Biology and chemistry teaching labs, and small research groups, need to keep cultures and solutions moving for hours or overnight. They work with a changing mix of flasks, tubes and dishes, often in one run, and have little bench space. They need a benchtop orbital shaker with a universal accessory platform. Users set and read speed and time at the front, load vessels at standstill and leave the machine unattended. One person moves it between benches. Vessels break and leak, so it is cleaned often with water and 70% ethanol.

The maker is a laboratory equipment firm with an assembly hall and a machine shop. Within reach are moulders, foundries, sheet-metal, stamping, extrusion and plating firms, electronics assemblers and catalogue suppliers.

| Need | Target or limit |
|---|---|
| Yearly volume | 1,000 |
| Motion | 10 mm circle, ±1 mm anywhere on the platform, which must not turn |
| Speed | 30 to 450 rpm |
| Load, spread over the platform | 7 kg |
| Platform | at least 300 x 300 mm |
| Bench space, without cord and vessels | at most 400 x 400 mm |
| Loading height, bench to platform | at most 180 mm |
| Mass with accessories | at most 18 kg |
| Bearing life | 15,000 h |
| Flasks, ISO 1773 | one of 50 ml and one of 250 ml, each put in or taken out with at most 40 N |
| Test tubes 16 x 100 mm | at least 20, tilting at least 40° each way |
| Dishes and plates | free area of at least 180 x 180 mm, with flasks and tubes in place |
| Stability | does not creep on a dry bench, empty or full |
| Spills | 250 ml must not reach drive or mains parts |
| Cleaning | whatever holds vessels lifts off without tools and stands 121 °C steam |
| Room | 10 to 40 °C |
| Supply | 230 V, 50/60 Hz, IEC 60320 C14 inlet |

# The design

**What the orbit does to the load**

I design for 500 rpm and 8 kg, about a tenth above the brief. At a 5 mm radius the acceleration is 0.005 × 52.4² = 13.7 m/s², more than gravity. The load pulls sideways with 8 × 13.7 = 110 N. Frame, table, tray and accessories add about 4 kg, so the cranks move 12 kg and carry 164 N. No vessel can rely on standing still by its own weight and friction.

**Three cranks, so that the table cannot turn**

One crank leaves the table free to turn. Two equal cranks stop that, except when they line up with the line between their shafts; there the linkage can flip. A third crank off that line removes the dead point and gives three supports. The driven shaft stands at (0, -55) and two idlers at (±110, 60).

Three rigid cranks would fight over small errors. The driven crank's bearing is therefore pressed into the frame, while each idler's crank bearing floats in two O-rings with 0.2 mm of room a side. If the aluminium frame warms 30 K more than the base, it grows 159 × 21.5e-6 × 30 = 0.10 mm between driven shaft and idler, which fits.

The eccentrics are C45 steel, turned on two centres and ground so that their throws match. Each runs in two 6001 bearings, 24 mm apart. Taking all 164 N on the driven pin, 50.5 mm above the upper bearing, the 12 mm journal sees 8,280 / 169 = 49 MPa, before the counterweight relieves it. The load turns with the shaft, so the outer rings, except the two in O-rings, are pressed in and the inner rings may slide on and be clamped by the end screws.

**Motor beside the shaft**

A motor in line under the driven shaft would add its 55 mm length to the 153 mm loading height. Even with the 9 mm pulley left out that makes 199 mm, over the limit. The motor stands behind the shaft instead and drives it through a Y-section V-belt. Pulleys of 100 and 20 mm turn 2,700 rpm into 540 rpm. The motor plate has slots for ±7 mm of belt adjustment. A wheel with 60 holes on one idler reports the speed, and the control shifts the motor's firing angle.

**One fixed counterweight**

Balanced for an empty tray, the machine would be left with 110 N at full load. It weighs about 15 kg, so with 8 kg on it the feet would need a friction of 110 / 226 = 0.49. I balance for 3 kg of load instead. That leaves 3 × 13.7 = 41 N empty and 5 × 13.7 = 68 N full, needing 0.28 and 0.30. The weight is a half ring of 15 mm steel plate under the large pulley, giving 35 kg mm.

**A platform that takes any mix**

Fixed holders would settle the mix for the user. The tray is 1.5 mm stainless sheet with 693 holes of 4.5 mm on a 12 mm grid, so M4 accessories go almost anywhere. It drops over four acetal pins whose 1 in 2 tapers take up all play. Screws would hold it more surely but would need a tool at every cleaning.

A screw clamp on each flask would have to be undone and tightened at every change. Here four fingers of 0.5 mm spring strip, drawn together by a garter spring, open as the flask is pushed down and close over its cone. Tubes stand in two rows of 12 in a rack that pivots between two lugs; two knobs clamp the tilt and a screw in an arc slot ends it. Dishes stand on a tacky 200 mm square mat of silicone rubber.

**Keeping liquid out**

The table has a 21 mm skirt, and its four posts pass through the deck inside 10 mm high rubber collars. The skirt hangs 6.7 mm below the collars' tops. The post, 18 mm at its root, moves 5 mm each way in a 34 mm bore, leaving about 3 mm. The deck lies on top of the housing's rim over foam tape, so water runs outward. On the left and right the housing's wall folds in 21 mm as a hand grip and then down as a leg.

Liquid running down a bare rear wall would pass the fan slots and the inlet. A gutter, 30 mm wide and folded from 1.2 mm steel sheet, therefore crosses the wall above both. It is welded on and sealed along its upper edge before painting. Its open ends lead the liquid off at the corners, and plug and switch stay free below it.

**Processes at 1,000 a year**

- Housing, gutter, pan, table and rack are laser-cut and folded, with holes clear of the bends; the deck is cut flat. The tray's many equal holes suit a turret punch.
- The drive base is sand-cast iron, which puts mass low down; the drive frame is sand-cast aluminium, because it moves. Both need 2° of draft, and the three bearing seats of each are machined in one setting.
- Pulleys, spacers, pins and knobs are turned. The feet are moulded rubber.
- Motor, belt, bearings, fan, inlet, displays, garter springs and fasteners are bought.

**Assembly**

Bearings and eccentrics go into the drive base, then pulley with counterweight, encoder wheel, motor and belt, and last the drive frame. This unit is screwed into the pan from below. The housing comes down over it with its boards, inlet and fan fitted; wires are joined through the open top, and the deck closes it. The table's pins are tightened from below with a tray on their tapers, which sets their spacing; then the table is screwed to the posts.

**Check against the brief**

- Motion: met relative to the body; sway on the rubber feet is to be tested. If the O-rings are squeezed flat, the farthest table corner shifts 0.2 × 275 / 159 = 0.35 mm, so its circle stays within 9.3 to 10.7 mm.
- Speed: the ratio allows 450 rpm, with 540 at the motor's rated speed. The motor's 15 W at the shaft give 15 / 56.5 = 0.27 N m at the crank; the drag under full load is to be tested. So is steady running at 30 rpm, because a capacitor motor is weak so far below its rating; if it falters, another kind of motor is needed. Keys and two displays at the front serve to set and read speed and time.
- Load: met by the sums for 8 kg with a low centre of mass; missed at full speed with a high one, which tips the tray. The shaft sees 49 MPa, and C45 this thick yields at about 305; the table 75 × 49.5 / 52 = 71 MPa between pin and post, and 5052-H32 endures about 115 in fatigue; the tray about 50 MPa between its holes, ignoring its flanges, and 304 yields at about 205.
- Platform: met, 330 x 330 mm.
- Bench space: met, 350 mm wide and about 386 mm deep over keypad and gutter.
- Loading height: met, 153 mm.
- Mass: about 15 kg by estimate; to be weighed.
- Bearing life: to be tested. The upper bearing carries 164 × 74.5 / 24 = 509 N; with a 5.1 kN rating that gives about 33,000 h at 500 rpm under radial load alone. Tall vessels add axial load, which has to be worked out; motor and fan have bearings of their own, whose lives the makers must state.
- Flasks: about 27 N estimated, up to 38 N on glass with high friction; to be tested. Tray and accessories weigh only about 23 N, so a lightly loaded tray must be held down while a flask is pulled out.
- Tubes: met, 24 tubes and 45° each way.
- Dishes: met, 200 x 200 mm. The mat's tack is an estimate, so its hold on dishes at full speed is to be tested.
- Stability: to be tested. One weight cannot cancel everything. It sits lower than the table and 55 mm off the machine's middle, which leaves a rocking couple and a yawing couple of about 96 × 0.055 = 5 N m.
- Spills: to be tested. The gutter catches what runs down the rear wall, but a sudden gush may leap over it onto the plug or the fan slots. The fan's flow under it has to be tested too.
- Cleaning: to be tested. Tray, clamps, rack and mat lift off without tools. Their sheet metal stands the steam. Plastic rings in lock nuts are usually rated to 120 °C, so the tray's lock nuts are all-metal, coated against seizing on stainless threads. A mat of polyurethane gel could only be rinsed, so it is of silicone rubber. Its grip after steaming and the thread-lock patches on the rack's screws are to be tested, as are paint, keypad foil and rubber parts under 70% ethanol.
- Room: to be tested at 10 and 40 °C. The 25 m³/h fan would carry off 70 W with a rise of about 9 K at free flow.
- Supply: met for 230 V through a fused C14 inlet. Running on both 50 and 60 Hz is to be tested, because a capacitor motor behaves differently on each.
- Volume: not shown. The processes suit 1,000 a year, but assembly time and suppliers' capacity have to be worked out; no piece is costed.

One more danger: the tray is held down only by weight. At 500 rpm it tips once its centre of mass, load included, is more than 145 × 9.81 / 13.7 = 104 mm above the pins' seats, and sooner if it lies off the middle. Until that is mended, tall, heavy vessels must run slower, which falls short of the brief. Catches on the table, opened by hand, must hold the tray down, also while a flask is pulled out. Their form, what keeps them shut under the shaking, and how high a load then tips the whole machine have to be worked out.

**Open points**

- Tray catches: the model that follows doesn't have them yet. They hold up release, because flying glass could hurt someone.
- Spill test: it holds up release too, because mains voltage could hurt someone.

design.py (build123d, millimetres) builds the pieces and their assembly, and ends with product, the parts list, where each made piece names the folder of its shop programs. Its other words: bodies: what moves as one, the first standing still; joins: how the copies of a body hold; joints: a tree, each at 0 in the pose drawn; after: joints that move first; holds_by: the pair that keeps a setting, or hand, or load; lifts_off: kept on by its weight, or free to be pulled out; loose: taken away before the rest moves; stops: copies that meet at the end of a range; loops: pins that close a linkage; couples: gears, screws, belts and cables; followers: pushed along until they touch; springs: their two ends; cables: drawn only; order: each copy with the way it comes from, and how far; show: about six seconds of the product at work; comes_out: pulls right out; prop: only held or worked on; in_place: wound, tied or threaded where it sits; limbs: a latch, tab or flap that bends as part of its piece; carries: the load of its use; yearly: how many are made in a year; spec: the ratings, loads, sizes and flows of such a product; tolerances: datums, sizes and fits that matter, by piece. Part 1 of 2:

FILE: design.py
"""Benchtop orbital shaker: three eccentrics carry a table with a perforated tray, flask clamps, a mat and a tube rack."""
from math import cos, radians, sin, tan

from build123d import *


MIN = (Align.CENTER, Align.CENTER, Align.MIN)
MAX = (Align.CENTER, Align.CENTER, Align.MAX)
CLEAR = {3: 3.4, 4: 4.5, 5: 5.5, 6: 6.6}  # screw holes, ISO 273 medium
PITCH, CLINCH_HOLE = {3: 0.5, 4: 0.7, 5: 0.8}, {3: 4.2, 5: 6.4}
STUD_D, SET_L, WASHER_T, WIDE_T, WAVE_T, LUG_T = 4, 8, 1, 1.2, 0.5, 0.8
SEAM = 0.2  # gap between two flanges at a folded corner


def corners(x, y):
    return [(-x, -y), (x, -y), (x, y), (-x, y)]


# Feet and pan
FOOT_D, FOOT_H, FEET = 42, 12, corners(147, 149)
FOOT_WEB, SLEEVE_D, SLEEVE_H = 4.5, 8, 4  # the screw squeezes the web down to a steel sleeve
PAN_W, PAN_D, PAN_H, PAN_T = 340, 345, 24, 1.5
NOTCH_L, NOTCH_X = 92, 166
FLOOR_Z = FOOT_H + PAN_T

# Housing, and the deck that laps over its rim
BODY_W, BODY_D, BODY_H, BODY_T, BODY_TOP = 350, 355, 80, 1.2, 111
BODY_Z = BODY_TOP - BODY_H
RIM, WELD_BACK = 34, 40  # butt welds behind two corners, ground flush
LEG_X, LEG_L, LEG_FOOT, ARCH_L, ARCH_H = 154, 220, 16, 160, 4  # each side folds in as a hand grip and down as a leg
RELIEF_W, RELIEF_H = 0.6, 3  # a slit at each end of that fold
LEG_SCREWS, LEG_ROOM = corners(145.5, 95), 1
GASKET_W, GASKET_T, GASKET_GAP = 6, 2, 1.5  # the deck seats on the rim's nuts and squeezes the foam by 25%
DECK_SIZE, DECK_R, POST_HOLE = (314, 319), 4, 40
DECK_Z = BODY_TOP + GASKET_GAP
DECK_SCREWS = [at for n in (-110, 0, 110) for side in (-1, 1) for at in ((side * 151.5, n), (n, side * 154))]
GROMMET_BORE, GROMMET_D, GROMMET_LIP, GROMMET_COLLAR = 34, 46, 2.5, 10  # the collar dams spills
FAN_AT, FAN_W, FAN_T, FAN_BORE, FAN_HUB, FAN_SCREWS = (-25, 66), 60, 25, 57, 30, corners(25, 25)  # blows in at the motor
VENT_W, VENTS = 4, [(side * x, length) for x, length in ((3, 56), (9, 54), (15, 48), (21, 38)) for side in (-1, 1)]
INLET_AT, INLET_CUT, INLET_PITCH, INLET_T, INLET_L = (-110, 70), (48, 28), 40, 3, 32
GUTTER_W, GUTTER_H, GUTTER_L, GUTTER_Z, GUTTER_R = 30, 9, 344, 99, 3  # keeps what runs down the rear wall off vents and inlet
WALL_EARTHS, PAN_EARTHS = [(-155, 70), (-155, 50)], [(-68, 24), (-68, 2)]  # the first takes the supply's earth alone
DECK_EARTH, FRAME_EARTH_Y = (-65, 134), 25
CLIP_H, CLIP_Y, WALL_CLIPS, RIM_CLIP = 4.5, -12, [(80, 80), (-80, 80)], (-25, 153)
EARTH_D, P_CLIP_T, P_CLIP_REACH = 2.4, 2, 8

# Keypad; places are from its middle
PAD_AT, PAD_W, PAD_H, PAD_R, PAD_T = (80.5, 71.5), 167, 56, 15, 0.254  # 10 mil film
KEYS = [(-69.5, 0), (35, 0), (59.5, 15.5), (59.5, 0), (59.5, -15.5)]  # power, start, up, select, down
KEY_D, KEY_RISE = 9, 0.5
STEM_HOLE, SWITCH_H, KEY_TRAVEL = 8, 11, 0.25  # the stems reach the embossed keys, but for the wall's coat
KEY_HOLE, KEY_SLOT = 22, 51  # there the foil is free to bend, down to the wall
WINDOWS, WINDOW, WINDOW_R = [(0, 11.5), (0, -11.5)], (36.5, 12.5), 2
PANE_T, WALL_WINDOW = 0.5, (39, 15)  # a clear sheet on the wall backs the whole foil

# Boards
PCB_T, STANDOFF_H = 1.6, 10
DISPLAY, DISPLAY_T, HEADER_X, HEADER_H = (44, 20), 6, 20.5, 2.5
CONTROL_SIZE, CONTROL_HOLES = (160, 56), [(x, y) for x in (-74, 36, 74) for y in (-22, 22)]
LINK_PLUG, SENSOR_PLUG = (-56, 15), (-56, -15)
POWER_AT, POWER_SIZE, POWER_HOLES = (70, 70), (124, 62), corners(57, 26)
MAINS_PADS, MOTOR_PADS, SUPPLY_PLUG = [(-54, -3.75), (-54, 3.75)], [(x, -24) for x in (-34, -26.5, -19)], (55, 0)

# Orbit
THROW, PHASE = 5, -60
SHAFTS = [(0, -55), (110, 60), (-110, 60)]  # driven, then the idlers
ORBIT_X, ORBIT_Y = THROW * cos(radians(PHASE)), THROW * sin(radians(PHASE))

# Drive
BORE, SEAT, RACE_W, RING_D = 12, 28, 8, 17.1  # bearing 6001-2Z, clearance C3
GROOVE_D, GROOVE_W, CLIP_T, SHOULDER_D = 29.4, 1.3, 1.2, 24  # retaining ring DIN 472 28 x 1.2
JOURNAL_D = BORE - 0.01  # g6: the load turns with the shaft, so the inner rings slide on and the end screws clamp them
PRESS_SEAT = SEAT - 0.02  # the outer rings are pressed in: N7 in iron, P7 in aluminium
CUSHION_SEAT, CUSHION_CORD, CUSHION_D, CUSHION_W, CUSHION_ZS = 28.4, 1.5, 30.4, 2, (2.2, 5.8)  # the idlers' crank bearings float in O-rings
DRAW, SLIP, DRAFT, CAST_R, SOLE = 0.5, 0.02, 2, 3, 1.5
LOWER_Z, UPPER_Z, WELL_Z, COLLAR_Z, CHEEK_Z, FRAME_Z, CRANK_Z = 20, 44, 56, 58, 89, 91, 94.5
SHAFT_END, PIN_END = LOWER_Z + DRAW, CRANK_Z + RACE_W - DRAW
COLLAR_D, STOP_D, NECK_D, FLAT_X, FLAT_L, SET_Z, TAP_DEPTH = 26, 29, 15, 12, 12, 71, 11
SPACER_D, SPACER_L = 27.8, UPPER_Z - LOWER_Z - RACE_W
INNER_BORE, INNER_D = 12.2, 16.5
BASE_T, BASE_BAR, BASE_SCREWS, WELL_D, PILLAR_D = 8.5, 22, corners(110, 130), 43, 21
FRAME_T, FRAME_BAR, CROSS_BAR, BOSS_D, BOSS_H, POST_D, POST_XY = 10.5, 20, 30, 41, 14, 18, 110
POSTS = corners(POST_XY, POST_XY)
BASE_CLAMPS, FRAME_CLAMPS = corners(110, 103), [(side * x, y) for x, y in ((40, SHAFTS[0][1]), (POST_XY, -30)) for side in (-1, 1)]
BELT_Z, BELT_SPAN, LARGE_D, SMALL_D = 84, 124.3, 100, 20  # V-belt ISO 4184 Y 450 on datum diameters
BELT_W, BELT_OVER, BELT_UNDER, VEE_OVER, VEE_UNDER, TAKE_UP = 5.3, 1, 3, 1.6, 4, 7
PULLEY_W, HUB_D, HUB_Z, SMALL_Z, SMALL_SET_Z = 9, 42, 61, 73, 77
WEIGHT_R, WEIGHT_T, WEIGHT_SCREWS = 77, 15, [(-18, -30), (-18, 30)]  # 35 kg mm: table, tray and 3 kg of load
WEIGHT_Z = BELT_Z - PULLEY_W / 2 - WEIGHT_T
MOTOR_Y, MOTOR_Z, MOTOR_D, MOTOR_L, MOTOR_SHAFT, MOTOR_FLAT = SHAFTS[0][1] + BELT_SPAN, 71, 80, 55, 6, 2.5
MOTOR_SCREWS, PILLAR_X, MOUNT_SIZE, MOUNT_T = corners(20, 20), 58, (138, 60), 3
PILLARS = [(-PILLAR_X, MOTOR_Y), (PILLAR_X, MOTOR_Y)]
WHEEL_D, WHEEL_T, WHEEL_H, TRACK_R, TRACK_HOLES, TRACK_HOLE = 60, 2, 15, 27, 60, 1.5
SENSOR_AT, SENSOR_PILLAR_D = (SHAFTS[1][0], SHAFTS[1][1] - 42), 26
SENSOR_SCREWS, SENSOR_FLANGE, SENSOR_TAP = [(SENSOR_AT[0] + x, SENSOR_AT[1]) for x in (-7.5, 7.5)], 1.5, 6

# Table, pins, tray and mat
TABLE_W, TABLE_H, TABLE_T, TABLE_Z = 330, 21, 2.5, 138
POST_H = TABLE_Z - TABLE_T - FRAME_Z
TRAY_H, TRAY_T, TRAY_Z, GRID, GRID_N, GRID_CORNER = 12, 1.5, 153, 12, 27, 3
PINS, PIN_D, PIN_H, PIN_HOLE = corners(145, 145), 13, 22, 13.4
PIN_FOOT_D, PIN_CONE = 18, 10  # the tray's holes seat without play on a taper of 1 in 2
PIN_FOOT_H = TRAY_Z - TRAY_T - TABLE_Z - PIN_CONE * (PIN_FOOT_D - PIN_HOLE) / (PIN_FOOT_D - PIN_D)
INSERT_D, INSERT_L, INSERT_HOLE = 6, 8, 10
MAT_AT, MAT_W, MAT_T, MAT_R = (-60, 36), 200, 4, 5

# The user's conical flasks, ISO 1773 with narrow neck
SMALL_FLASK = {"ml": 50, "d": 51, "height": 85, "neck": 22, "heel": 10, "wall": 1.2}
LARGE_FLASK = {"ml": 250, "d": 85, "height": 140, "neck": 34, "heel": 13, "wall": 1.5}
FLASK_CONE, FLASK_LIFT = 17, 45

# Flask clamps, as they sit on their flasks; empty, the ring draws them further shut
SMALL = {"at": (-10 * GRID, -9 * GRID), "belly": 26, "knee": SMALL_FLASK["heel"], "leg": 15, "width": 10, "disc": 28, "bow": 4}
LARGE = {"at": (-GRID, -10 * GRID), "belly": 43, "knee": LARGE_FLASK["heel"], "leg": 20, "width": 14, "disc": 57, "bow": 7.5}
FINGER_T, LEAN, CURL_R, CURL, COIL_D, DISC_T = 0.5, 18, 2.3, 270, 4.5, 1.5
KNEE_OPEN, SPREAD = 2, 10  # degrees that the ring draws each knee shut, and that the passing flask opens it
FLARE, LIP = 40, 2  # each tip turns out before its curl, to lead the flask in
COIL_WIRE, NIB_D, NIB_L, NIB_OUT = 0.5, 2.5, 5, 3  # the ring's tapered end is screwed into its other end, inside a curl

# Rack for 24 test tubes 16 x 100, ISO 4142
RACK_X, TILT = 9 * GRID, 35
BRACKET_W, BRACKET_H, BRACKET_T, BRACKET_R, PIVOT_H, PIVOT_HOLE = 40, 65, 1.5, 3, 48, 5.3
BRACKET_SCREWS = [(0, -11 * GRID), (0, 11 * GRID)]
RACK_W, RACK_L, RACK_H, RACK_FLANGE, RACK_T = 62, 320, 34, 16.5, 1
TUBE_HOLE, TUBE_PITCH, TUBE_ROWS, TUBE_N = 17.5, 25, 28, 12
TUBE_SEAT = 14  # the tube's round bottom stands in it
GUIDE_HOLE, GUIDE_Z = 16.6, 6  # holds the tube's wall just above its round bottom
GUIDE_W, GUIDE_H, GUIDE_L = RACK_W - 2 * RACK_T, RACK_FLANGE - GUIDE_Z, TUBE_N * TUBE_PITCH
SPOT_D, SPOT_DEPTH, SPOTS = 3.5, 0.1, [(0, side * y) for y in (12.5, 50, 100, 137.5) for side in (-1, 1)]  # dents of the spot welds
SWING, SWING_R = 45, 11.5  # a screw in the rear lug runs in an arc slot and ends the tilt each way
RACK_SCREWS = corners(20, 154)
END_W, END_H, END_T, END_FLANGE = RACK_W - 4 * RACK_T, RACK_H - 2 * RACK_T, 1.5, 14
END_Y = TABLE_W / 2 - BRACKET_T - WIDE_T
SPINE_W, TONGUE_W, TONGUE_T, TONGUE_R, TONGUES = 6, 8, 0.3, 1.5, TUBE_N // 2
TONGUE_BENDS = [(76, 15), (44, 4)]  # angle, and the straight after it; a tube bends it 2 mm, with 3 N
KNOB_D, KNOB_H, KNOB_NECK_D, KNOB_NECK, KNOB_SHANK = 20, 4.5, 10, 2.5, 10


def section(points, t):
    """Section of a sheet bent at an inside radius of one thickness; its outer corners run anticlockwise."""
    with BuildSketch() as sketch:
        with BuildLine():
            FilletPolyline(points, radius=2 * t)
            offset(amount=t, side=Side.LEFT)
        make_face()
    return sketch.sketch


def channel(width, height, length, t):
    """A U along y that stands on z = 0."""
    with BuildPart() as part:
        with BuildSketch(Plane.XZ):
            add(section([(-width / 2, height), (-width / 2, 0), (width / 2, 0), (width / 2, height)], t))
        extrude(amount=length / 2, both=True)
    return part.part


def folded_box(width, depth, height, t):
    """A sheet with four flanges over square reliefs; front and rear cover the ends of the sides."""
    with BuildPart() as part:
        for across, along, wall, turn in ((width, depth, depth - 2 * (t + SEAM), 0), (depth, width, width, 90)):
            add(channel(across, height, along - 4 * t, t), rotation=(0, 0, turn))
            with Locations((0, 0, 2 * t)), PolarLocations((across - t) / 2, 2, turn):
                Box(t, wall, height - 2 * t, align=MIN)
    return part.part


def tapped(d, depth):
    Hole(d / 2, depth)
    Hole((d - PITCH[d]) / 2, depth + 0.6 * d)


def ring(bore, outside, height):
    with BuildPart() as part:
        Cylinder(outside / 2, height, align=MIN)
        Hole(bore / 2)
    return part.part


def plate(size, t, radius, holes=(), hole_d=3.4):
    with BuildPart() as part:
        with BuildSketch():
            RectangleRounded(*size, radius)
            for at in holes:
                with Locations(at):
                    Circle(hole_d / 2, mode=Mode.SUBTRACT)
        extrude(amount=t)
    return part.part


def make_foot():
    with BuildPart() as part:
        Cylinder(FOOT_D / 2, FOOT_H, align=MIN)
        Cone(15, 14, FOOT_H - FOOT_WEB, align=MIN, mode=Mode.SUBTRACT)
        fillet(part.edges().filter_by(GeomType.CIRCLE).filter_by_position(Axis.Z, 0, FOOT_H - 1), 1.5)
        Hole(SLEEVE_D / 2 - 0.15)  # grips the sleeve
    return part.part


def pan_holes():  # for feet, drive base, housing and earth studs
    with BuildSketch() as sketch:
        for places, d in ((FEET, CLINCH_HOLE[5]), (BASE_SCREWS, CLEAR[5]), (LEG_SCREWS, CLEAR[6]), (PAN_EARTHS, STUD_D)):
            with Locations(places):
                Circle(d / 2)
    return sketch.sketch


def make_pan():
    with BuildPart() as part:
        add(folded_box(PAN_W, PAN_D, PAN_H, PAN_T))  # corners folded shut without a weld bead
        with PolarLocations(NOTCH_X, 2):  # mouths of the hand grips
            Box(10, NOTCH_L, PAN_H, align=(Align.MIN, Align.CENTER, Align.MIN), mode=Mode.SUBTRACT)
        with Locations((0, 0, BODY_Z - LEG_ROOM - FOOT_H)):  # the sides pass under the grips
            Box(PAN_W, LEG_L + 2 * LEG_ROOM, PAN_H, align=MIN, mode=Mode.SUBTRACT)
        extrude(pan_holes(), PAN_T, mode=Mode.SUBTRACT)
    return part.part


def front_holes():  # openings under the keypad, in x and z
    with BuildSketch() as sketch, Locations(PAD_AT):
        with Locations(WINDOWS):
            RectangleRounded(*WALL_WINDOW, WINDOW_R)
        with Locations(KEYS):
            Circle(STEM_HOLE / 2)
        with Locations(CONTROL_HOLES):
            Circle(CLINCH_HOLE[3] / 2)
    return sketch.sketch


def rear_holes():  # inlet, earth studs, standoffs and fan, in x and z
    with BuildSketch() as sketch:
        with Locations(INLET_AT):
            RectangleRounded(*INLET_CUT, 1)
            with GridLocations(0, INLET_PITCH, 1, 2):
                Circle(CLINCH_HOLE[3] / 2)
        with Locations(POWER_AT), Locations(POWER_HOLES):
            Circle(CLINCH_HOLE[3] / 2)
        with Locations(WALL_EARTHS):
            Circle(STUD_D / 2)
        with Locations(FAN_AT):
            with Locations(FAN_SCREWS):
                Circle(CLEAR[4] / 2)
            for x, length in VENTS:
                with Locations((x, 0)):
                    SlotOverall(length, VENT_W, rotation=90)
    return sketch.sketch


def housing(half):
    """The wall with its mitred rim, grips and legs, parted at the two welds; the air leaves between it and the pan."""
    bend, back = 2 * BODY_T, LEG_X - BODY_T
    with BuildPart() as part:
        with BuildSketch(Plane.XY.offset(BODY_Z)):
            RectangleRounded(BODY_W, BODY_D, bend)
            offset(amount=-BODY_T, mode=Mode.SUBTRACT)
        extrude(amount=BODY_H - bend)
        for plane, across, along in ((Plane.XZ, BODY_W / 2, BODY_D / 2), (Plane.YZ, BODY_D / 2, BODY_W / 2)):
            with BuildSketch(plane):
                add(section([(across, BODY_Z), (across, BODY_TOP), (across - RIM, BODY_TOP)], BODY_T))
                mirror(about=Plane.YZ)
            extrude(amount=along - bend, both=True)  # the weld that fills each corner's relief is not drawn
        with Locations((0, 0, BODY_Z)):
            Box(BODY_W, LEG_L + 2 * RELIEF_W, RELIEF_H, align=MIN, mode=Mode.SUBTRACT)
        with BuildSketch(Plane.XZ):
            add(section([(LEG_X + 5, BODY_Z), (BODY_W / 2, BODY_Z), (BODY_W / 2, BODY_Z + RELIEF_H)], BODY_T))
            add(section([(LEG_X + 5, BODY_Z + BODY_T), (back, BODY_Z + BODY_T), (back, FLOOR_Z + 5)], BODY_T))
            add(section([(LEG_X - LEG_FOOT, FLOOR_Z), (LEG_X, FLOOR_Z), (LEG_X, FLOOR_Z + 5)], BODY_T))
            mirror(about=Plane.YZ)
        extrude(amount=LEG_L / 2, both=True)
        with Locations((0, 0, FLOOR_Z)):
            Box(BODY_W, ARCH_L, ARCH_H, align=MIN, mode=Mode.SUBTRACT)
            with Locations(LEG_SCREWS):
                Hole(CLINCH_HOLE[5] / 2, BODY_T)
        with Locations((0, 0, BODY_TOP)), Locations(DECK_SCREWS):
            Hole(CLINCH_HOLE[3] / 2, BODY_T)
        extrude(Plane.XZ * front_holes(), BODY_D, mode=Mode.SUBTRACT)
        extrude(Plane.XZ * rear_holes(), -BODY_D, mode=Mode.SUBTRACT)
        with Locations((-WELD_BACK, WELD_BACK)):
            Box(BODY_W, BODY_D, 2 * BODY_TOP, align=MIN, mode=half)
    return part.part


def make_housing_front():
    return housing(Mode.SUBTRACT)


def make_housing_rear():
    return housing(Mode.INTERSECT)


def make_rear_gutter():
    with BuildPart() as part:
        add(channel(GUTTER_W, GUTTER_H, GUTTER_L, BODY_T))
        fillet(part.edges().filter_by(Axis.X).group_by(Axis.Z)[-1], GUTTER_R)
    return part.part


def make_deck():
    with BuildPart() as part:
        add(plate(DECK_SIZE, BODY_T, DECK_R, DECK_SCREWS, 4))
        with Locations(POSTS):
            Hole(POST_HOLE / 2)
        with Locations(DECK_EARTH):
            Hole(STUD_D / 2)
    return part.part


def make_keypad():
    with BuildPart() as part:
        with BuildSketch():
            RectangleRounded(PAD_W, PAD_H, PAD_R)
            with Locations(WINDOWS):
                RectangleRounded(*WINDOW, WINDOW_R, mode=Mode.SUBTRACT)
        extrude(amount=PAD_T)
        for z, mode in ((PAD_T, Mode.ADD), (0, Mode.SUBTRACT)):  # embossed keys
            with Locations((0, 0, z)), Locations(KEYS):
                Cone(KEY_D / 2 + KEY_RISE, KEY_D / 2, KEY_RISE, align=MIN, mode=mode)
    return part.part


def make_pane():
    with BuildPart() as part:
        with BuildSketch():
            RectangleRounded(PAD_W, PAD_H, PAD_R)
            with Locations(KEYS[:2]):
                Circle(KEY_HOLE / 2, mode=Mode.SUBTRACT)
            with Locations(KEYS[3]):
                SlotOverall(KEY_SLOT, KEY_HOLE, rotation=90, mode=Mode.SUBTRACT)
        extrude(amount=PANE_T)
    return part.part


def make_control_board():
    return plate(CONTROL_SIZE, PCB_T, 2, CONTROL_HOLES)


def make_power_board():
    return plate(POWER_SIZE, PCB_T, 2, POWER_HOLES)


def casting(plan, web, pads, bosses, stock):
    """A drafted web with pads below and filleted bosses (diameter, places, height) above; z = 0 is the pads' finished face."""
    with BuildPart() as part:
        extrude(Pos(Z=SOLE) * plan, web - SOLE)
        draft(part.faces().filter_by(lambda f: abs(f.normal_at().Z) < 0.1), Plane.XY.offset(SOLE), DRAFT)
        for d, places, height in bosses:
            with BuildSketch(Plane.XY.offset(web)), Locations(places):
                Circle(d / 2)
            extrude(amount=height - web, taper=DRAFT)
        fillet([e for f in part.faces() if f.center().Z > web + 1 for e in f.edges() if abs(e.center().Z - web) < 0.01], CAST_R)
        with BuildSketch(Plane.XY.offset(SOLE)), Locations(pads[1]):
            Circle(pads[0] / 2)
        extrude(amount=-SOLE - stock, taper=45)
    return part.part


def base_casting(stock=0):
    """Ring frame with three bearing wells, two motor pillars and the sensor's pillar."""
    x, y = BASE_SCREWS[2]
    with BuildSketch() as plan:
        with GridLocations(2 * x, 0, 2, 1):
            Rectangle(WELL_D + 9, 2 * y + BASE_BAR)
        with Locations(SHAFTS[0]):
            Rectangle(2 * x, WELL_D + 13)
        with Locations((0, y)):
            Rectangle(2 * x, BASE_BAR)
        with Locations((0, MOTOR_Y)), GridLocations(2 * PILLAR_X + 20, 0, 2, 1):
            Rectangle(50, PILLAR_D + 11)
        fillet(plan.vertices(), 8)
    well, pillar = WELL_Z - FLOOR_Z + stock, MOTOR_Z - FLOOR_Z + stock
    bosses = [(WELL_D, SHAFTS, well), (SENSOR_PILLAR_D, SENSOR_AT, well), (PILLAR_D, PILLARS, pillar)]
    return casting(plan.sketch, BASE_T, (BASE_BAR - 3, BASE_SCREWS), bosses, stock)


def make_drive_base():
    with BuildPart() as part:
        add(base_casting())
        with Locations((0, 0, -FLOOR_Z)):
            with Locations(SHAFTS):
                Hole(SHOULDER_D / 2)
                with Locations((0, 0, WELL_Z)):
                    Hole(PRESS_SEAT / 2, WELL_Z - LOWER_Z)
                with Locations((0, 0, UPPER_Z + RACE_W)):
                    Cylinder(GROOVE_D / 2, GROOVE_W, align=MIN, mode=Mode.SUBTRACT)
            with Locations((0, 0, MOTOR_Z)), Locations(PILLARS):
                tapped(5, TAP_DEPTH)
            with Locations((0, 0, WELL_Z)), Locations(SENSOR_SCREWS):
                tapped(3, SENSOR_TAP)
        with Locations(BASE_SCREWS):
            Hole(2.5)
        with Locations((-POST_XY, CLIP_Y)):
            Hole(2)
        with Locations(BASE_CLAMPS):
            Hole(CLEAR[6] / 2)
    return part.part


def frame_casting(stock=0):
    """Ring frame with three bearing bosses and four table posts."""
    with BuildSketch() as plan:
        with GridLocations(2 * POST_XY, 0, 2, 1):
            Rectangle(FRAME_BAR, 2 * POST_XY)
        for at, bar in ((SHAFTS[0], CROSS_BAR), ((0, POST_XY), FRAME_BAR)):
            with Locations(at):
                Rectangle(2 * POST_XY, bar)
        for places, d in ((SHAFTS, BOSS_D), (POSTS, POST_D)):
            with Locations(places):
                Circle(d / 2 + CAST_R + 1.5)
        fillet([v for e in plan.edges().filter_by(GeomType.LINE) for v in e.vertices()], 6)
    bosses = [(BOSS_D, SHAFTS, BOSS_H + stock), (POST_D, POSTS, POST_H + stock)]
    return casting(plan.sketch, FRAME_T, (BOSS_D, SHAFTS), bosses, stock)


def make_drive_frame():
    with BuildPart() as part:
        add(frame_casting())
        with Locations(SHAFTS):
            Hole(SHOULDER_D / 2)
            Hole(PRESS_SEAT / 2, CRANK_Z + RACE_W - FRAME_Z)
            with Locations((0, 0, CRANK_Z - FRAME_Z)):
                Cylinder(GROOVE_D / 2, GROOVE_W, align=MAX, mode=Mode.SUBTRACT)
        with Locations(SHAFTS[1:]):
            Hole(CUSHION_SEAT / 2, CRANK_Z + RACE_W - FRAME_Z)
            with Locations([(0, 0, CRANK_Z - FRAME_Z + z) for z in CUSHION_ZS]):
                Cylinder(CUSHION_D / 2, CUSHION_W, mode=Mode.SUBTRACT)
        with Locations(FRAME_CLAMPS):
            Hole(CLEAR[6] / 2)
        with Locations((-POST_XY, FRAME_EARTH_Y), (-POST_XY, CLIP_Y)):
            Hole(2)
        with Locations((0, 0, POST_H)), Locations(POSTS):
            tapped(5, TAP_DEPTH)
    return part.part


def make_eccentric():
    """z = 0 is the journal's lower end; the crank pin and the set screw's flat lie toward +x."""
    with BuildPart() as part:
        for x, d, low, high in ((0, JOURNAL_D, SHAFT_END, UPPER_Z + RACE_W), (0, NECK_D, UPPER_Z + RACE_W, COLLAR_Z),
                                (0, STOP_D, COLLAR_Z, HUB_Z), (0, COLLAR_D - SLIP, HUB_Z, CHEEK_Z),
                                (THROW, NECK_D, CHEEK_Z, CRANK_Z), (THROW, JOURNAL_D, CRANK_Z, PIN_END)):
            with Locations((x, 0, low - SHAFT_END)):
                Cylinder(d / 2, high - low, align=MIN)
        levels = part.edges().filter_by(GeomType.CIRCLE).group_by(Axis.Z)
        chamfer(levels[0] + levels[-1], 0.5)
        with Locations((FLAT_X, 0, SET_Z - SHAFT_END)):
            Box(5, COLLAR_D, FLAT_L, align=(Align.MIN, Align.CENTER, Align.CENTER), mode=Mode.SUBTRACT)
        with Locations((0, 0, 0), (THROW, 0, PIN_END - SHAFT_END)):
            tapped(5, TAP_DEPTH)
    return part.part


def make_bearing_spacer():
    return ring(SHOULDER_D, SPACER_D, SPACER_L)


def make_inner_spacer():
    return ring(INNER_BORE, INNER_D, SPACER_L)


def vee(radius, under, over):
    """Corners of a section Y trapezium about its datum radius; ISO 4183 gives 32 degrees up to 60 across, and 36 beyond."""
    slope = tan(radians((32 if radius <= 30 else 36) / 2))
    return [(radius + r, side * (BELT_W / 2 + r * slope)) for r, side in ((-under, -1), (over, -1), (over, 1), (-under, 1))]


def wheel(steps, bore, set_z, set_d, datum=None):
    """Turned steps (diameter, from, to) with a chamfered bore, a set screw toward +x and a belt groove at z = 0."""
    with BuildPart() as part:
        for d, low, high in steps:
            with Locations((0, 0, low)):
                Cylinder(d / 2, high - low, align=MIN)
        Hole(bore / 2)
        levels = part.edges().filter_by(GeomType.CIRCLE).group_by(Axis.Z)
        chamfer(levels[0] + levels[-1], 0.5)
        with BuildSketch(Plane.YZ), Locations((0, set_z)):
            Circle(set_d / 2)
        extrude(amount=HUB_D, mode=Mode.SUBTRACT)
        if datum:
            with BuildSketch(Plane.XZ):
                Polygon(*vee(datum / 2, VEE_UNDER, VEE_OVER), align=None)
            revolve(axis=Axis.Z, mode=Mode.SUBTRACT)
    return part.part


def make_large_pulley():
    with BuildPart() as part:
        add(wheel([(LARGE_D + 2 * VEE_OVER, -PULLEY_W / 2, PULLEY_W / 2), (HUB_D, HUB_Z - BELT_Z, 0)], COLLAR_D, SET_Z - BELT_Z, 5, LARGE_D))
        with Locations(WEIGHT_SCREWS):
            Hole(2.5)
    return part.part


def make_small_pulley():
    return wheel([(SMALL_D + 2 * VEE_OVER, SMALL_Z - BELT_Z, PULLEY_W / 2)], MOTOR_SHAFT, SMALL_SET_Z - BELT_Z, 4, SMALL_D)


def make_encoder_wheel():
    with BuildPart() as part:
        add(wheel([(WHEEL_D, 0, WHEEL_T), (HUB_D, 0, WHEEL_H)], COLLAR_D, SET_Z - HUB_Z, 5))
        with PolarLocations(TRACK_R, TRACK_HOLES):
            Hole(TRACK_HOLE / 2)
    return part.part


def weight_outline():
    with BuildSketch() as sketch:
        Circle(WEIGHT_R)
        Circle(HUB_D / 2 + 1, mode=Mode.SUBTRACT)
        split(bisect_by=Plane.YZ, keep=Keep.BOTTOM)
        fillet(sketch.vertices().group_by(Axis.X)[-1], 3)
    return sketch.sketch


def make_counterweight():
    with BuildPart() as part:
        extrude(weight_outline(), WEIGHT_T)
        with Locations(WEIGHT_SCREWS):
            Hole(CLEAR[5] / 2)
    return part.part


def make_motor_plate():
    with BuildPart() as part:
        add(plate(MOUNT_SIZE, MOUNT_T, 6, MOTOR_SCREWS, CLEAR[4]))
        Hole(14)
        with BuildSketch(), GridLocations(2 * PILLAR_X, 0, 2, 1):  # slots to tension the belt
            SlotCenterToCenter(2 * TAKE_UP, CLEAR[5], rotation=90)
        extrude(amount=MOUNT_T, mode=Mode.SUBTRACT)
    return part.part


def make_table():
    with BuildPart() as part:
        add(folded_box(TABLE_W, TABLE_W, TABLE_H, TABLE_T), rotation=(180, 0, 0))
        with Locations(POSTS + PINS):
            Hole(CLEAR[5] / 2)
    return part.part


def make_tray_pin():
    with BuildPart() as part:
        Cylinder(PIN_FOOT_D / 2, PIN_FOOT_H, align=MIN)
        with Locations((0, 0, PIN_FOOT_H)):
            Cone(PIN_FOOT_D / 2, PIN_D / 2, PIN_CONE, align=MIN)
        Cylinder(PIN_D / 2, PIN_H, align=MIN)
        fillet(part.edges().sort_by(Axis.Z)[-1], 1)
        Hole(INSERT_D / 2, INSERT_HOLE)
    return part.part


def make_tray():
    rows = range(-(GRID_N // 2), GRID_N // 2 + 1)
    holes = [(i * GRID, j * GRID) for i in rows for j in rows if min(abs(i), abs(j)) <= GRID_N // 2 - GRID_CORNER]
    with BuildPart() as part:
        add(folded_box(TABLE_W, TABLE_W, TRAY_H, TRAY_T), rotation=(180, 0, 0))
        with Locations(PINS):
            Hole(PIN_HOLE / 2)
        with Locations(holes):
            Hole(CLEAR[4] / 2, 2 * TRAY_T)
    return part.part


def make_mat():
    return plate((MAT_W, MAT_W), MAT_T, MAT_R)


def fingers(size):
    """A cross of spring strip: each arm rises round the flask's belly, leans in and curls over the spring ring."""
    with BuildPart() as part:
        for plane in (Plane.XZ, Plane.YZ):
            with BuildSketch(plane):
                with BuildLine():
                    sole = Line((0, 0), (size["belly"] - size["knee"], 0))
                    knee = JernArc(sole @ 1, sole % 1, size["knee"] + FINGER_T, 90 + LEAN)
                    leg = PolarLine(knee @ 1, size["leg"], 90 + LEAN)
                    waist = JernArc(leg @ 1, leg % 1, CURL_R, -FLARE)
                    lip = PolarLine(waist @ 1, LIP, 90 + LEAN - FLARE)
                    JernArc(lip @ 1, lip % 1, CURL_R, -CURL)
                    offset(amount=FINGER_T, side=Side.LEFT)
                make_face()
                mirror(about=Plane.YZ)
            extrude(amount=size["width"] / 2, both=True)
        Hole(CLEAR[4] / 2)
    return part.part


def make_small_fingers():
    return fingers(SMALL)


def make_large_fingers():
    return fingers(LARGE)


def make_small_disc():
    return ring(4, SMALL["disc"], DISC_T)


def make_large_disc():
    return ring(4, LARGE["disc"], DISC_T)


def curl_centre(size):
    out, lean, flare = size["knee"] + FINGER_T + CURL_R, radians(LEAN), radians(FLARE - LEAN)
    r = size["belly"] - size["knee"] + out * cos(lean) - size["leg"] * sin(lean) + LIP * sin(flare)
    z = size["knee"] + FINGER_T + out * sin(lean) + size["leg"] * cos(lean) + LIP * cos(flare)
    return r, 0, z


def make_spring_ring(size):  # coils drawn as a plain tube
    """The garter spring as it lies in the four curls and round the flask."""
    r, _, z = curl_centre(size)
    w = size["width"] / 2 + size["bow"]
    with BuildPart() as part:
        with BuildLine(Plane.XY.offset(z)):
            FilletPolyline((r, -w), (r, w), (w, r), (-w, r), (-r, w), (-r, -w), (-w, -r), (w, -r), radius=2.25 * size["bow"], close=True)
        with BuildSketch(Plane.XZ), Locations((r, z)):
            Circle(COIL_D / 2)
            Circle(COIL_D / 2 - COIL_WIRE, mode=Mode.SUBTRACT)
        sweep()
        with Locations(Location((r, 0, z), (90, 0, 0))):
            Cylinder(COIL_D, NIB_OUT, align=MIN, mode=Mode.SUBTRACT)
            for wall, mode in ((0, Mode.ADD), (COIL_WIRE, Mode.SUBTRACT)):
                Cone(COIL_D / 2 - wall, NIB_D / 2 - wall, NIB_L, align=MIN, mode=mode)
    return part.part


def make_rack_bracket():
    with BuildPart() as part:
        add(channel(TABLE_W, BRACKET_H, BRACKET_W, BRACKET_T), rotation=(0, 0, 90))
        fillet(part.edges().filter_by(Axis.Y).group_by(Axis.Z)[-1], BRACKET_R)
        with Locations(BRACKET_SCREWS):
            Hole(CLEAR[4] / 2)
        with Locations(Location((0, 0, PIVOT_H), (90, 0, 0))):
            Hole(PIVOT_HOLE / 2)
        with Locations(Location((SWING_R, TABLE_W / 2, PIVOT_H), (90, 0, 0))):
            Hole(1.5, BRACKET_T)
    return part.part


def rack_holes(d, screws=RACK_SCREWS):
    with BuildSketch() as sketch:
        with GridLocations(TUBE_ROWS, TUBE_PITCH, 2, TUBE_N):
            Circle(d / 2)
        for at in screws:
            with Locations(at):
                Circle(CLEAR[3] / 2)
    return sketch.sketch


def rack_channel(d):
    with BuildPart() as part:
        add(channel(RACK_W, RACK_FLANGE, RACK_L, RACK_T))
        extrude(rack_holes(d), RACK_T, mode=Mode.SUBTRACT)
    return part.part


def make_rack_plate():
    with BuildPart() as part:
        add(rack_channel(TUBE_HOLE))
        with Locations(SPOTS):
            Hole(SPOT_D / 2, SPOT_DEPTH)
    return part.part


def make_rack_floor():
    return rack_channel(TUBE_SEAT)


def make_rack_guide():
    with BuildPart() as part:
        add(channel(GUIDE_W, GUIDE_H, GUIDE_L, RACK_T))
        extrude(rack_holes(GUIDE_HOLE, ()), RACK_T, mode=Mode.SUBTRACT)
    return part.part


def end_holes():
    with BuildSketch() as sketch:
        Circle(CLINCH_HOLE[5] / 2)
        with PolarLocations(0, 2):  # a slot on each side, so that it fits either way up
            SlotArc(Edge.make_circle(SWING_R, start_angle=-SWING, end_angle=SWING), CLEAR[3])
    return sketch.sketch


def make_rack_end():
    x, y = RACK_SCREWS[2]
    with BuildPart() as part:
        add(channel(END_H, END_FLANGE, END_W, END_T), rotation=(0, 0, 90))
        extrude(end_holes(), END_T, mode=Mode.SUBTRACT)
        with Locations(Location((0, 0, END_Y - y), (90, 0, 0))), GridLocations(2 * x, 0, 2, 1):
            Hole(CLINCH_HOLE[3] / 2)
    return part.part


def make_tube_spring():
    """A spine between the rows, with a tongue that leans into each tube's way."""
    (lean, blade), (back, tail) = TONGUE_BENDS
    with BuildPart() as pair:
        with BuildSketch(Plane.XZ):
            with BuildLine():
                spine = Line((0, 0), (SPINE_W / 2, 0))
                root = JernArc(spine @ 1, spine % 1, TONGUE_R + TONGUE_T, lean)
                leaf = PolarLine(root @ 1, blade, lean)
                crest = JernArc(leaf @ 1, leaf % 1, TONGUE_R + TONGUE_T, back)
                PolarLine(crest @ 1, tail, lean + back)
                offset(amount=TONGUE_T, side=Side.LEFT)
            make_face()
            mirror(about=Plane.YZ)
        extrude(amount=TONGUE_W / 2, both=True)
    with BuildPart() as part:
        Box(SPINE_W, (TONGUES - 1) * TUBE_PITCH, TONGUE_T, align=MIN)
        with GridLocations(0, TUBE_PITCH, 1, TONGUES):
            add(pair.part)
    return part.part


def make_knob():
    with BuildPart() as part:
        with Locations((0, 0, KNOB_NECK)):
            Cylinder(KNOB_D / 2, KNOB_H, align=MIN)  # the knurl on the rim is not drawn
        chamfer(part.edges().filter_by(GeomType.CIRCLE), 0.5)
        Cylinder(KNOB_NECK_D / 2, KNOB_NECK, align=MIN)
        Cylinder(2.5, KNOB_SHANK, align=MAX)  # M5 with a plain pivot
        chamfer(part.edges().sort_by(Axis.Z)[0], 0.6)
    return part.part


# Bought parts
def make_screw(d, length):
    """ISO 7380"""
    with BuildPart() as part:
        with BuildSketch(Plane.XZ):
            with BuildLine():
                side = Polyline((0.39 * d, 0.55 * d), (0, 0.55 * d), (0, -length), (d / 2, -length), (d / 2, 0), (0.95 * d, 0), (0.95 * d, 0.08 * d))
                RadiusArc(side @ 0, side @ 1, d)
            make_face()
        revolve(axis=Axis.Z)
        with BuildSketch(Plane.XY.offset(0.2 * d)):
            RegularPolygon((d + 1) / 4, 6, major_radius=False)
        extrude(amount=d, mode=Mode.SUBTRACT)
    return part.part


def make_set_screw(d, length):
    """ISO 4026"""
    with BuildPart() as part:
        Cylinder(d / 2, length, align=MAX)
        chamfer(part.edges().sort_by(Axis.Z)[0], 0.12 * d)
        with BuildSketch():
            RegularPolygon(d / 4, 6, major_radius=False)
        extrude(amount=-0.6 * d, mode=Mode.SUBTRACT)
    return part.part


def make_nut(d, flats, height, collar):
    """ISO 10511, and the tray's all-metal lock nuts"""
    with BuildPart() as part:
        with BuildSketch():
            RegularPolygon(flats / 2, 6, major_radius=False)
        extrude(amount=height)
        Cylinder(flats / 2 - 0.2, height + collar, align=MIN)
        Hole(d / 2)
    return part.part


def make_clinch_nut(d, outside, height):
    with BuildPart() as part:
        Cylinder(outside / 2, height, align=MIN)
        Cylinder(CLINCH_HOLE[d] / 2, 0.9, align=MAX)
        Hole(d / 2)
    return part.part


def make_insert():
    with BuildPart() as part:
        Cylinder(INSERT_D / 2, INSERT_L, align=MAX)
        Hole(2.5)
    return part.part


def make_stud(d, length):
    with BuildPart() as part:
        Cylinder(d / 2, length, align=MIN)
        chamfer(part.edges().sort_by(Axis.Z)[-1], 0.12 * d)
    return part.part


def make_retaining_ring():
    with BuildPart() as part:
        add(ring(SHOULDER_D, GROOVE_D, CLIP_T))
        with Locations((GROOVE_D / 2, 0)):
            Box(10, 7, 5, mode=Mode.SUBTRACT)
    return part.part


def make_earth_lug():
    with BuildPart() as part:
        Cylinder(4, LUG_T, align=MIN)
        with Locations((7, 0)):
            Box(14, 4, LUG_T, align=MIN)
        Hole(2.15)
    return part.part


def make_grommet():
    """Pushed in by its tapered lip; z = 0 is the deck's underside."""
    with BuildPart() as part:
        with Locations((0, 0, BODY_T)):
            Cylinder(GROMMET_D / 2, GROMMET_COLLAR, align=MIN)
        fillet(part.edges().sort_by(Axis.Z)[-1], 1.5)
        Cylinder(POST_HOLE / 2 + 0.4, BODY_T, align=MIN)  # squeezed 12% in its hole
        Cone(POST_HOLE / 2 - 0.5, POST_HOLE / 2 + 1.2, GROMMET_LIP, align=MAX)
        Hole(GROMMET_BORE / 2)
    return part.part


def make_cable_clip():
    with BuildPart() as part:
        add(plate((16, 16), 1.5, 2))
        with BuildSketch(Plane.XZ), Locations((0, CLIP_H)):
            Rectangle(7, 7)
            Circle(2.5, mode=Mode.SUBTRACT)
        extrude(amount=3, both=True)
    return part.part


def make_p_clip():
    """Its eye lies toward +x and grips the wire."""
    with BuildPart() as part:
        with BuildSketch(Plane.XZ):
            with Locations((-4, 0)):
                Rectangle(P_CLIP_REACH + 4, P_CLIP_T, align=Align.MIN)
            with Locations((P_CLIP_REACH, EARTH_D)):
                Circle(EARTH_D)
                Circle(EARTH_D / 2, mode=Mode.SUBTRACT)
        extrude(amount=4, both=True)
        Hole(2.15)
    return part.part


def make_gasket():
    """Foam tape, laid round the edge of the rim."""
    opening = (BODY_W - 2 * RIM, BODY_D - 2 * RIM)
    with BuildPart() as part:
        with BuildSketch():
            Rectangle(*(size + 2 * GASKET_W for size in opening))
            Rectangle(*opening, mode=Mode.SUBTRACT)
        extrude(amount=GASKET_T)
    return part.part


def make_fan():  # the blades are not drawn
    with BuildPart() as part:
        add(plate((FAN_W, FAN_W), FAN_T, 4, FAN_SCREWS, CLEAR[4]))
        Hole(FAN_BORE / 2)
        with Locations((0, 0, FAN_T)):
            Cylinder(FAN_HUB / 2, FAN_T - 2, align=MAX)
            Box(FAN_W, 3, 3, align=MAX)
            Box(3, FAN_W, 3, align=MAX)
    return part.part


def make_motor():
    with BuildPart() as part:
        Cylinder(MOTOR_D / 2, MOTOR_L, align=MAX)
        fillet(part.edges().filter_by(GeomType.CIRCLE), 4)
        Hole(MOTOR_SHAFT / 2 + 0.02, 40)
        with Locations(MOTOR_SCREWS):
            Hole(2, 8)
    return part.part


def make_motor_shaft():
    with BuildPart() as part:
        with Locations((0, 0, -40)):
            Cylinder(MOTOR_SHAFT / 2 - 0.01, 57.5, align=MIN)
        with Locations((MOTOR_FLAT, 0, 2)):
            Box(2, MOTOR_SHAFT, 20, align=(Align.MIN, Align.CENTER, Align.MIN), mode=Mode.SUBTRACT)
    return part.part


def make_belt():
    """About the large pulley's middle, with the motor toward +y."""
    large, small = LARGE_D / 2, SMALL_D / 2
    s = (large - small) / BELT_SPAN
    c = (1 - s * s) ** 0.5
    with BuildPart() as part:
        with BuildLine():
            front = ThreePointArc((-large * c, large * s), (0, -large), (large * c, large * s))
            back = ThreePointArc((small * c, BELT_SPAN + small * s), (0, BELT_SPAN + small), (-small * c, BELT_SPAN + small * s))
            Line(front @ 1, back @ 0)
            Line(back @ 1, front @ 0)
        with BuildSketch(Plane.XZ):
            Polygon(*vee(large, BELT_UNDER, BELT_OVER), align=None)
        sweep()
    return part.part


def make_speed_sensor():
    """A light fork that reaches over the encoder wheel's track."""
    with BuildPart() as part:
        add(plate((22, 8), SENSOR_FLANGE, 3, [(x - SENSOR_AT[0], 0) for x, _ in SENSOR_SCREWS]))
        with Locations((0, 7)):
            Box(8, 22, 12, align=MIN)
        with Locations((0, 15, HUB_Z + WHEEL_T / 2 - WELL_Z)):
            Box(8, 10, 5, mode=Mode.SUBTRACT)
    return part.part


def make_mains_inlet():
    """IEC 60320 C14 with rocker and fuse drawer; z = 0 is the panel's outer face."""
    with BuildPart() as part:
        add(plate((58, INLET_PITCH + 8), INLET_T, 6, [(0, -INLET_PITCH / 2), (0, INLET_PITCH / 2)]))
        Box(INLET_CUT[0] - 1, INLET_CUT[1] - 1, INLET_L, align=MAX)
        with Locations((-16, 0, INLET_T), (-5.5, 0, INLET_T)):
            Box(8, 20, 2, align=MIN)
        with BuildSketch(Plane.XY.offset(INLET_T)) as mouth:
            with Locations((11, 0)):
                Rectangle(16.5, 24.5)
            chamfer(mouth.vertices().group_by(Axis.X)[-1], 5)
        extrude(amount=-17, mode=Mode.SUBTRACT)
        for x, y, length in ((9, -7, 12), (9, 7, 12), (13, 0, 15)):
            with Locations((x, y, -14)):
                Box(4, 2, length, align=MIN)
    return part.part


def make_display():
    """It stands on its pin header at one end and on a spacer at the other."""
    with BuildPart() as part:
        with Locations((0, 0, HEADER_H)):
            add(plate(DISPLAY, DISPLAY_T, 0.5))
        with GridLocations(2 * HEADER_X, 0, 2, 1):
            Box(2.5, 12.7, HEADER_H, align=MIN)
    return part.part


def make_key_switch():
    with BuildPart() as part:
        Box(6, 6, 3.5, align=MIN)
        with Locations((0, 0, 1 - KEY_TRAVEL)):
            Cylinder(1.8, 4, align=MIN, mode=Mode.SUBTRACT)
    return part.part


def make_key_stem():
    return make_stud(3.5, SWITCH_H - 1)


def make_flask(size):  # the rim's bead is not drawn
    """A flat base, a round heel, a cone and a neck."""
    with BuildPart() as part:
        with BuildSketch(Plane.XZ):
            with BuildLine():
                base = Line((0, 0), (size["d"] / 2 - size["heel"], 0))
                heel = JernArc(base @ 1, base % 1, size["heel"], 90 + FLASK_CONE)
                cone = PolarLine(heel @ 1, ((heel @ 1).X - size["neck"] / 2) / sin(radians(FLASK_CONE)), 90 + FLASK_CONE)
                Line(cone @ 1, (size["neck"] / 2, size["height"]))
                offset(amount=size["wall"], side=Side.LEFT)
            make_face()
        revolve(axis=Axis.Z)
    return part.part


# Places
DOWN, OUT = Rot(180, 0, 0), Rot(0, 90, 0)
ORBIT = Pos(ORBIT_X, ORBIT_Y)
AXES = [Pos(*at) for at in SHAFTS]
CRANKS = [axis * Rot(Z=PHASE) for axis in AXES]
RACES = [axis * Pos(Z=z) for z in (LOWER_Z, UPPER_Z) for axis in AXES] + [ORBIT * axis * Pos(Z=CRANK_Z) for axis in AXES]
SHAFT_ENDS = [race * DOWN for race in RACES[:3]] + [race * Pos(Z=RACE_W) for race in RACES[6:]]
SOLES = [Pos(*at, FOOT_H - SLEEVE_H) * DOWN for at in FEET]
MOTOR = Pos(0, MOTOR_Y)
FRONT = Location((PAD_AT[0], -BODY_D / 2, PAD_AT[1]), (90, 0, 0))  # z points out of the wall
CONTROL = FRONT * Pos(Z=-STANDOFF_H)
REAR = Location((0, BODY_D / 2, 0), (90, 0, 0))  # z points into the housing
POWER = REAR * Pos(*POWER_AT, STANDOFF_H + PCB_T)
INLET = REAR * Pos(*INLET_AT) * DOWN
INLET_SCREWS = [INLET * Pos(0, side * INLET_PITCH / 2) for side in (-1, 1)]
FAN = REAR * Pos(*FAN_AT, BODY_T)
EARTHS = [*[(REAR * Pos(*at), BODY_T) for at in WALL_EARTHS], *[(Pos(*at, FOOT_H), PAN_T) for at in PAN_EARTHS],
          (Pos(*DECK_EARTH, DECK_Z + BODY_T) * Rot(Y=180), BODY_T)]
LUGS = [place * Pos(Z=t) for place, t in EARTHS]
FRAME_LUG = ORBIT * Pos(-POST_XY, FRAME_EARTH_Y, FRAME_Z + SOLE) * Rot(Z=-90) * DOWN
CLIPS = [*[Pos(BODY_W / 2 - BODY_T, *at) * Rot(Y=-90) for at in WALL_CLIPS], Pos(*RIM_CLIP, BODY_TOP - BODY_T) * Rot(Z=90) * DOWN,
         Pos(SENSOR_AT[0], CLIP_Y, FLOOR_Z + BASE_T)]
P_CLIPS = [Pos(-POST_XY, CLIP_Y, FLOOR_Z + BASE_T) * Rot(Z=180), ORBIT * Pos(-POST_XY, CLIP_Y, FRAME_Z + SOLE) * Rot(Y=180)]
TRAY = ORBIT * Pos(Z=TRAY_Z)
CLAMPS = [TRAY * Pos(*size["at"]) * Rot(Z=45) for size in (SMALL, LARGE)]
SEATS = [place * Pos(Z=FINGER_T + DISC_T) for place in CLAMPS]
BRACKET = TRAY * Pos(RACK_X, 0)
CRADLE = BRACKET * Pos(Z=PIVOT_H) * Rot(Y=TILT)
RACK_FACES = [CRADLE * Rot(Y=turn) * Pos(Z=-RACK_H / 2) for turn in (180, 0)]
PIVOTS = [CRADLE * Rot(X=turn) * Pos(Z=END_Y) for turn in (90, -90)]  # z points out along the pivot

if __name__ == "__main__":
    m3, m4, m5, m5_long = make_screw(3, 6), make_screw(4, 10), make_screw(5, 10), make_screw(5, 25)
    tray_nut, m4_nut, m4_stud = make_nut(4, 7, 3.2, 1), make_nut(4, 7, 3.2, 1.8), make_stud(STUD_D, 12)
    m3_clinch, m5_clinch, standoff = make_clinch_nut(3, 6.3, 1.5), make_clinch_nut(5, 8.7, 2), ring(3, CLINCH_HOLE[3], STANDOFF_H)
    m5_washer, wide_washer = ring(5.3, 10, WASHER_T), ring(5.3, 15, WIDE_T)
    inner, outer, clip = ring(BORE, RING_D, RACE_W), ring(RING_D + 0.1, SEAT, RACE_W), make_retaining_ring()
    foot, eccentric, pin, knob = make_foot(), make_eccentric(), make_tray_pin(), make_knob()
    lug, rack_end = make_earth_lug(), make_rack_end()
    assembly = Compound(children=[
        Pos(Z=FOOT_H) * make_pan(),  # Pan-1
        *[Pos(*at) * foot for at in FEET],  # Foot
        *[Pos(*at, FLOOR_Z) * m5_clinch for at in FEET],  # Foot nut
        *[place * DOWN * ring(5.3, SLEEVE_D, SLEEVE_H) for place in SOLES],  # Foot sleeve

        *[place * wide_washer for place in SOLES],  # Foot washer
        *[place * Pos(Z=WIDE_T) * m5 for place in SOLES],  # Foot screw, thread lock
        Pos(Z=FLOOR_Z) * make_drive_base(),  # Drive base-1
        *[Pos(*at, FOOT_H) * DOWN * m5 for at in BASE_SCREWS],  # Base screw, thread lock
        *[place * inner for place in RACES],  # Inner ring
        *[place * outer for place in RACES],  # Outer ring
        *[place * Pos(Z=RACE_W) * make_bearing_spacer() for place in RACES[:3]],  # Bearing spacer
        *[place * Pos(Z=RACE_W) * make_inner_spacer() for place in RACES[:3]],  # Inner spacer
        *[place * Pos(Z=z) * Torus((SEAT + CUSHION_CORD) / 2, CUSHION_CORD / 2) for place in RACES[7:] for z in CUSHION_ZS],  # Cushion ring
        *[place * Pos(Z=RACE_W) * clip for place in RACES[3:6]],  # Retaining ring
        *[place * DOWN * clip for place in RACES[6:]],  # Retaining ring
        *[place * Pos(Z=SHAFT_END) * eccentric for place in CRANKS],  # Eccentric
        *[place * wide_washer for place in SHAFT_ENDS],  # Shaft washer
        *[place * Pos(Z=WIDE_T) * m5 for place in SHAFT_ENDS],  # Shaft screw, thread lock
        CRANKS[0] * Pos(Z=BELT_Z) * make_large_pulley(),  # Large pulley-1
        CRANKS[0] * Pos(Z=WEIGHT_Z) * make_counterweight(),  # Counterweight-1
        *[CRANKS[0] * Pos(*at, WEIGHT_Z) * DOWN * m5_long for at in WEIGHT_SCREWS],  # Weight screw, thread lock
        CRANKS[1] * Pos(Z=HUB_Z) * make_encoder_wheel(),  # Encoder wheel-1
        *[place * Pos(FLAT_X + SET_L, 0, SET_Z) * OUT * make_set_screw(5, SET_L) for place in CRANKS[:2]],  # Hub set screw, thread lock
        Pos(*SENSOR_AT, WELL_Z) * make_speed_sensor(),  # Speed sensor-1
        *[Pos(*at, WELL_Z + SENSOR_FLANGE) * m3 for at in SENSOR_SCREWS],  # Sensor screw, thread lock
        MOTOR * Pos(Z=MOTOR_Z) * make_motor(),  # Motor-1
        MOTOR * Pos(Z=MOTOR_Z) * make_motor_shaft(),  # Motor shaft-1
        MOTOR * Pos(Z=MOTOR_Z) * make_motor_plate(),  # Motor plate-1
        *[MOTOR * Pos(*at, MOTOR_Z + MOUNT_T) * m4 for at in MOTOR_SCREWS],  # Motor screw, thread lock
        *[Pos(*at, MOTOR_Z + MOUNT_T) * wide_washer for at in PILLARS],  # Pillar washer
        *[Pos(*at, MOTOR_Z + MOUNT_T + WIDE_T) * make_screw(5, 12) for at in PILLARS],  # Pillar screw, thread lock
        MOTOR * Pos(Z=BELT_Z) * make_small_pulley(),  # Small pulley-1
        MOTOR * Pos(MOTOR_FLAT + SET_L, 0, SMALL_SET_Z) * OUT * make_set_screw(4, SET_L),  # Pulley set screw, thread lock-1
        AXES[0] * Pos(Z=BELT_Z) * make_belt(),  # Belt-1
        ORBIT * Pos(Z=FRAME_Z) * make_drive_frame(),  # Drive frame-1
        Location() * make_housing_front(),  # Housing front-1
        Location() * make_housing_rear(),  # Housing rear-1
        Pos(0, (BODY_D + GUTTER_W) / 2, GUTTER_Z) * Rot(Z=90) * make_rear_gutter(),  # Rear gutter-1
        Pos(Z=BODY_TOP) * make_gasket(),  # Deck gasket-1
        Pos(Z=DECK_Z) * make_deck(),  # Deck-1
        *[Pos(*at, DECK_Z) * make_grommet() for at in POSTS],  # Post grommet
        *[Pos(*at, BODY_TOP) * m3_clinch for at in DECK_SCREWS],  # Rim nut
        *[Pos(*at, DECK_Z + BODY_T) * m3 for at in DECK_SCREWS],  # Deck screw, thread lock
        *[Pos(*at, FLOOR_Z + BODY_T) * m5_clinch for at in LEG_SCREWS],  # Leg nut
        *[Pos(*at, FOOT_H) * DOWN * make_screw(5, 8) for at in LEG_SCREWS],  # Leg screw, thread lock
        *[place * make_cable_clip() for place in CLIPS],  # Cable clip
        *[place * make_p_clip() for place in P_CLIPS],  # P-clip
        *[place * Pos(Z=P_CLIP_T) * m4 for place in P_CLIPS],  # Clip screw, thread lock
        FAN * make_fan(),  # Fan-1
        *[FAN * Pos(*at, -BODY_T) * DOWN * make_screw(4, 35) for at in FAN_SCREWS],  # Fan screw
        *[FAN * Pos(*at, FAN_T) * m4_nut for at in FAN_SCREWS],  # Fan nut
        FRONT * make_pane(),  # Pane-1
        FRONT * Pos(Z=PANE_T) * make_keypad(),  # Keypad foil-1
        *[FRONT * Pos(*at) * DOWN * standoff for at in CONTROL_HOLES],  # Standoff
        *[REAR * Pos(*POWER_AT) * Pos(*at) * standoff for at in POWER_HOLES],  # Standoff
        CONTROL * Pos(Z=-PCB_T) * make_control_board(),  # Control board-1
        *[CONTROL * Pos(*at) * make_display() for at in WINDOWS],  # Display
        *[CONTROL * Pos(*at) * make_key_switch() for at in KEYS],  # Key switch
        *[CONTROL * Pos(*at, 1) * make_key_stem() for at in KEYS],  # Key stem
        POWER * Pos(Z=-PCB_T) * make_power_board(),  # Power board-1
        *[CONTROL * Pos(*at, -PCB_T) * DOWN * m3 for at in CONTROL_HOLES],  # Board screw, thread lock
        *[POWER * Pos(*at) * m3 for at in POWER_HOLES],  # Board screw, thread lock
        INLET * make_mains_inlet(),  # Mains inlet-1
        *[place * Pos(Z=-BODY_T) * DOWN * m3_clinch for place in INLET_SCREWS],  # Inlet nut
        *[place * Pos(Z=INLET_T) * make_screw(3, 8) for place in INLET_SCREWS],  # Inlet screw, thread lock
        *[place * m4_stud for place, _ in EARTHS],  # Earth stud
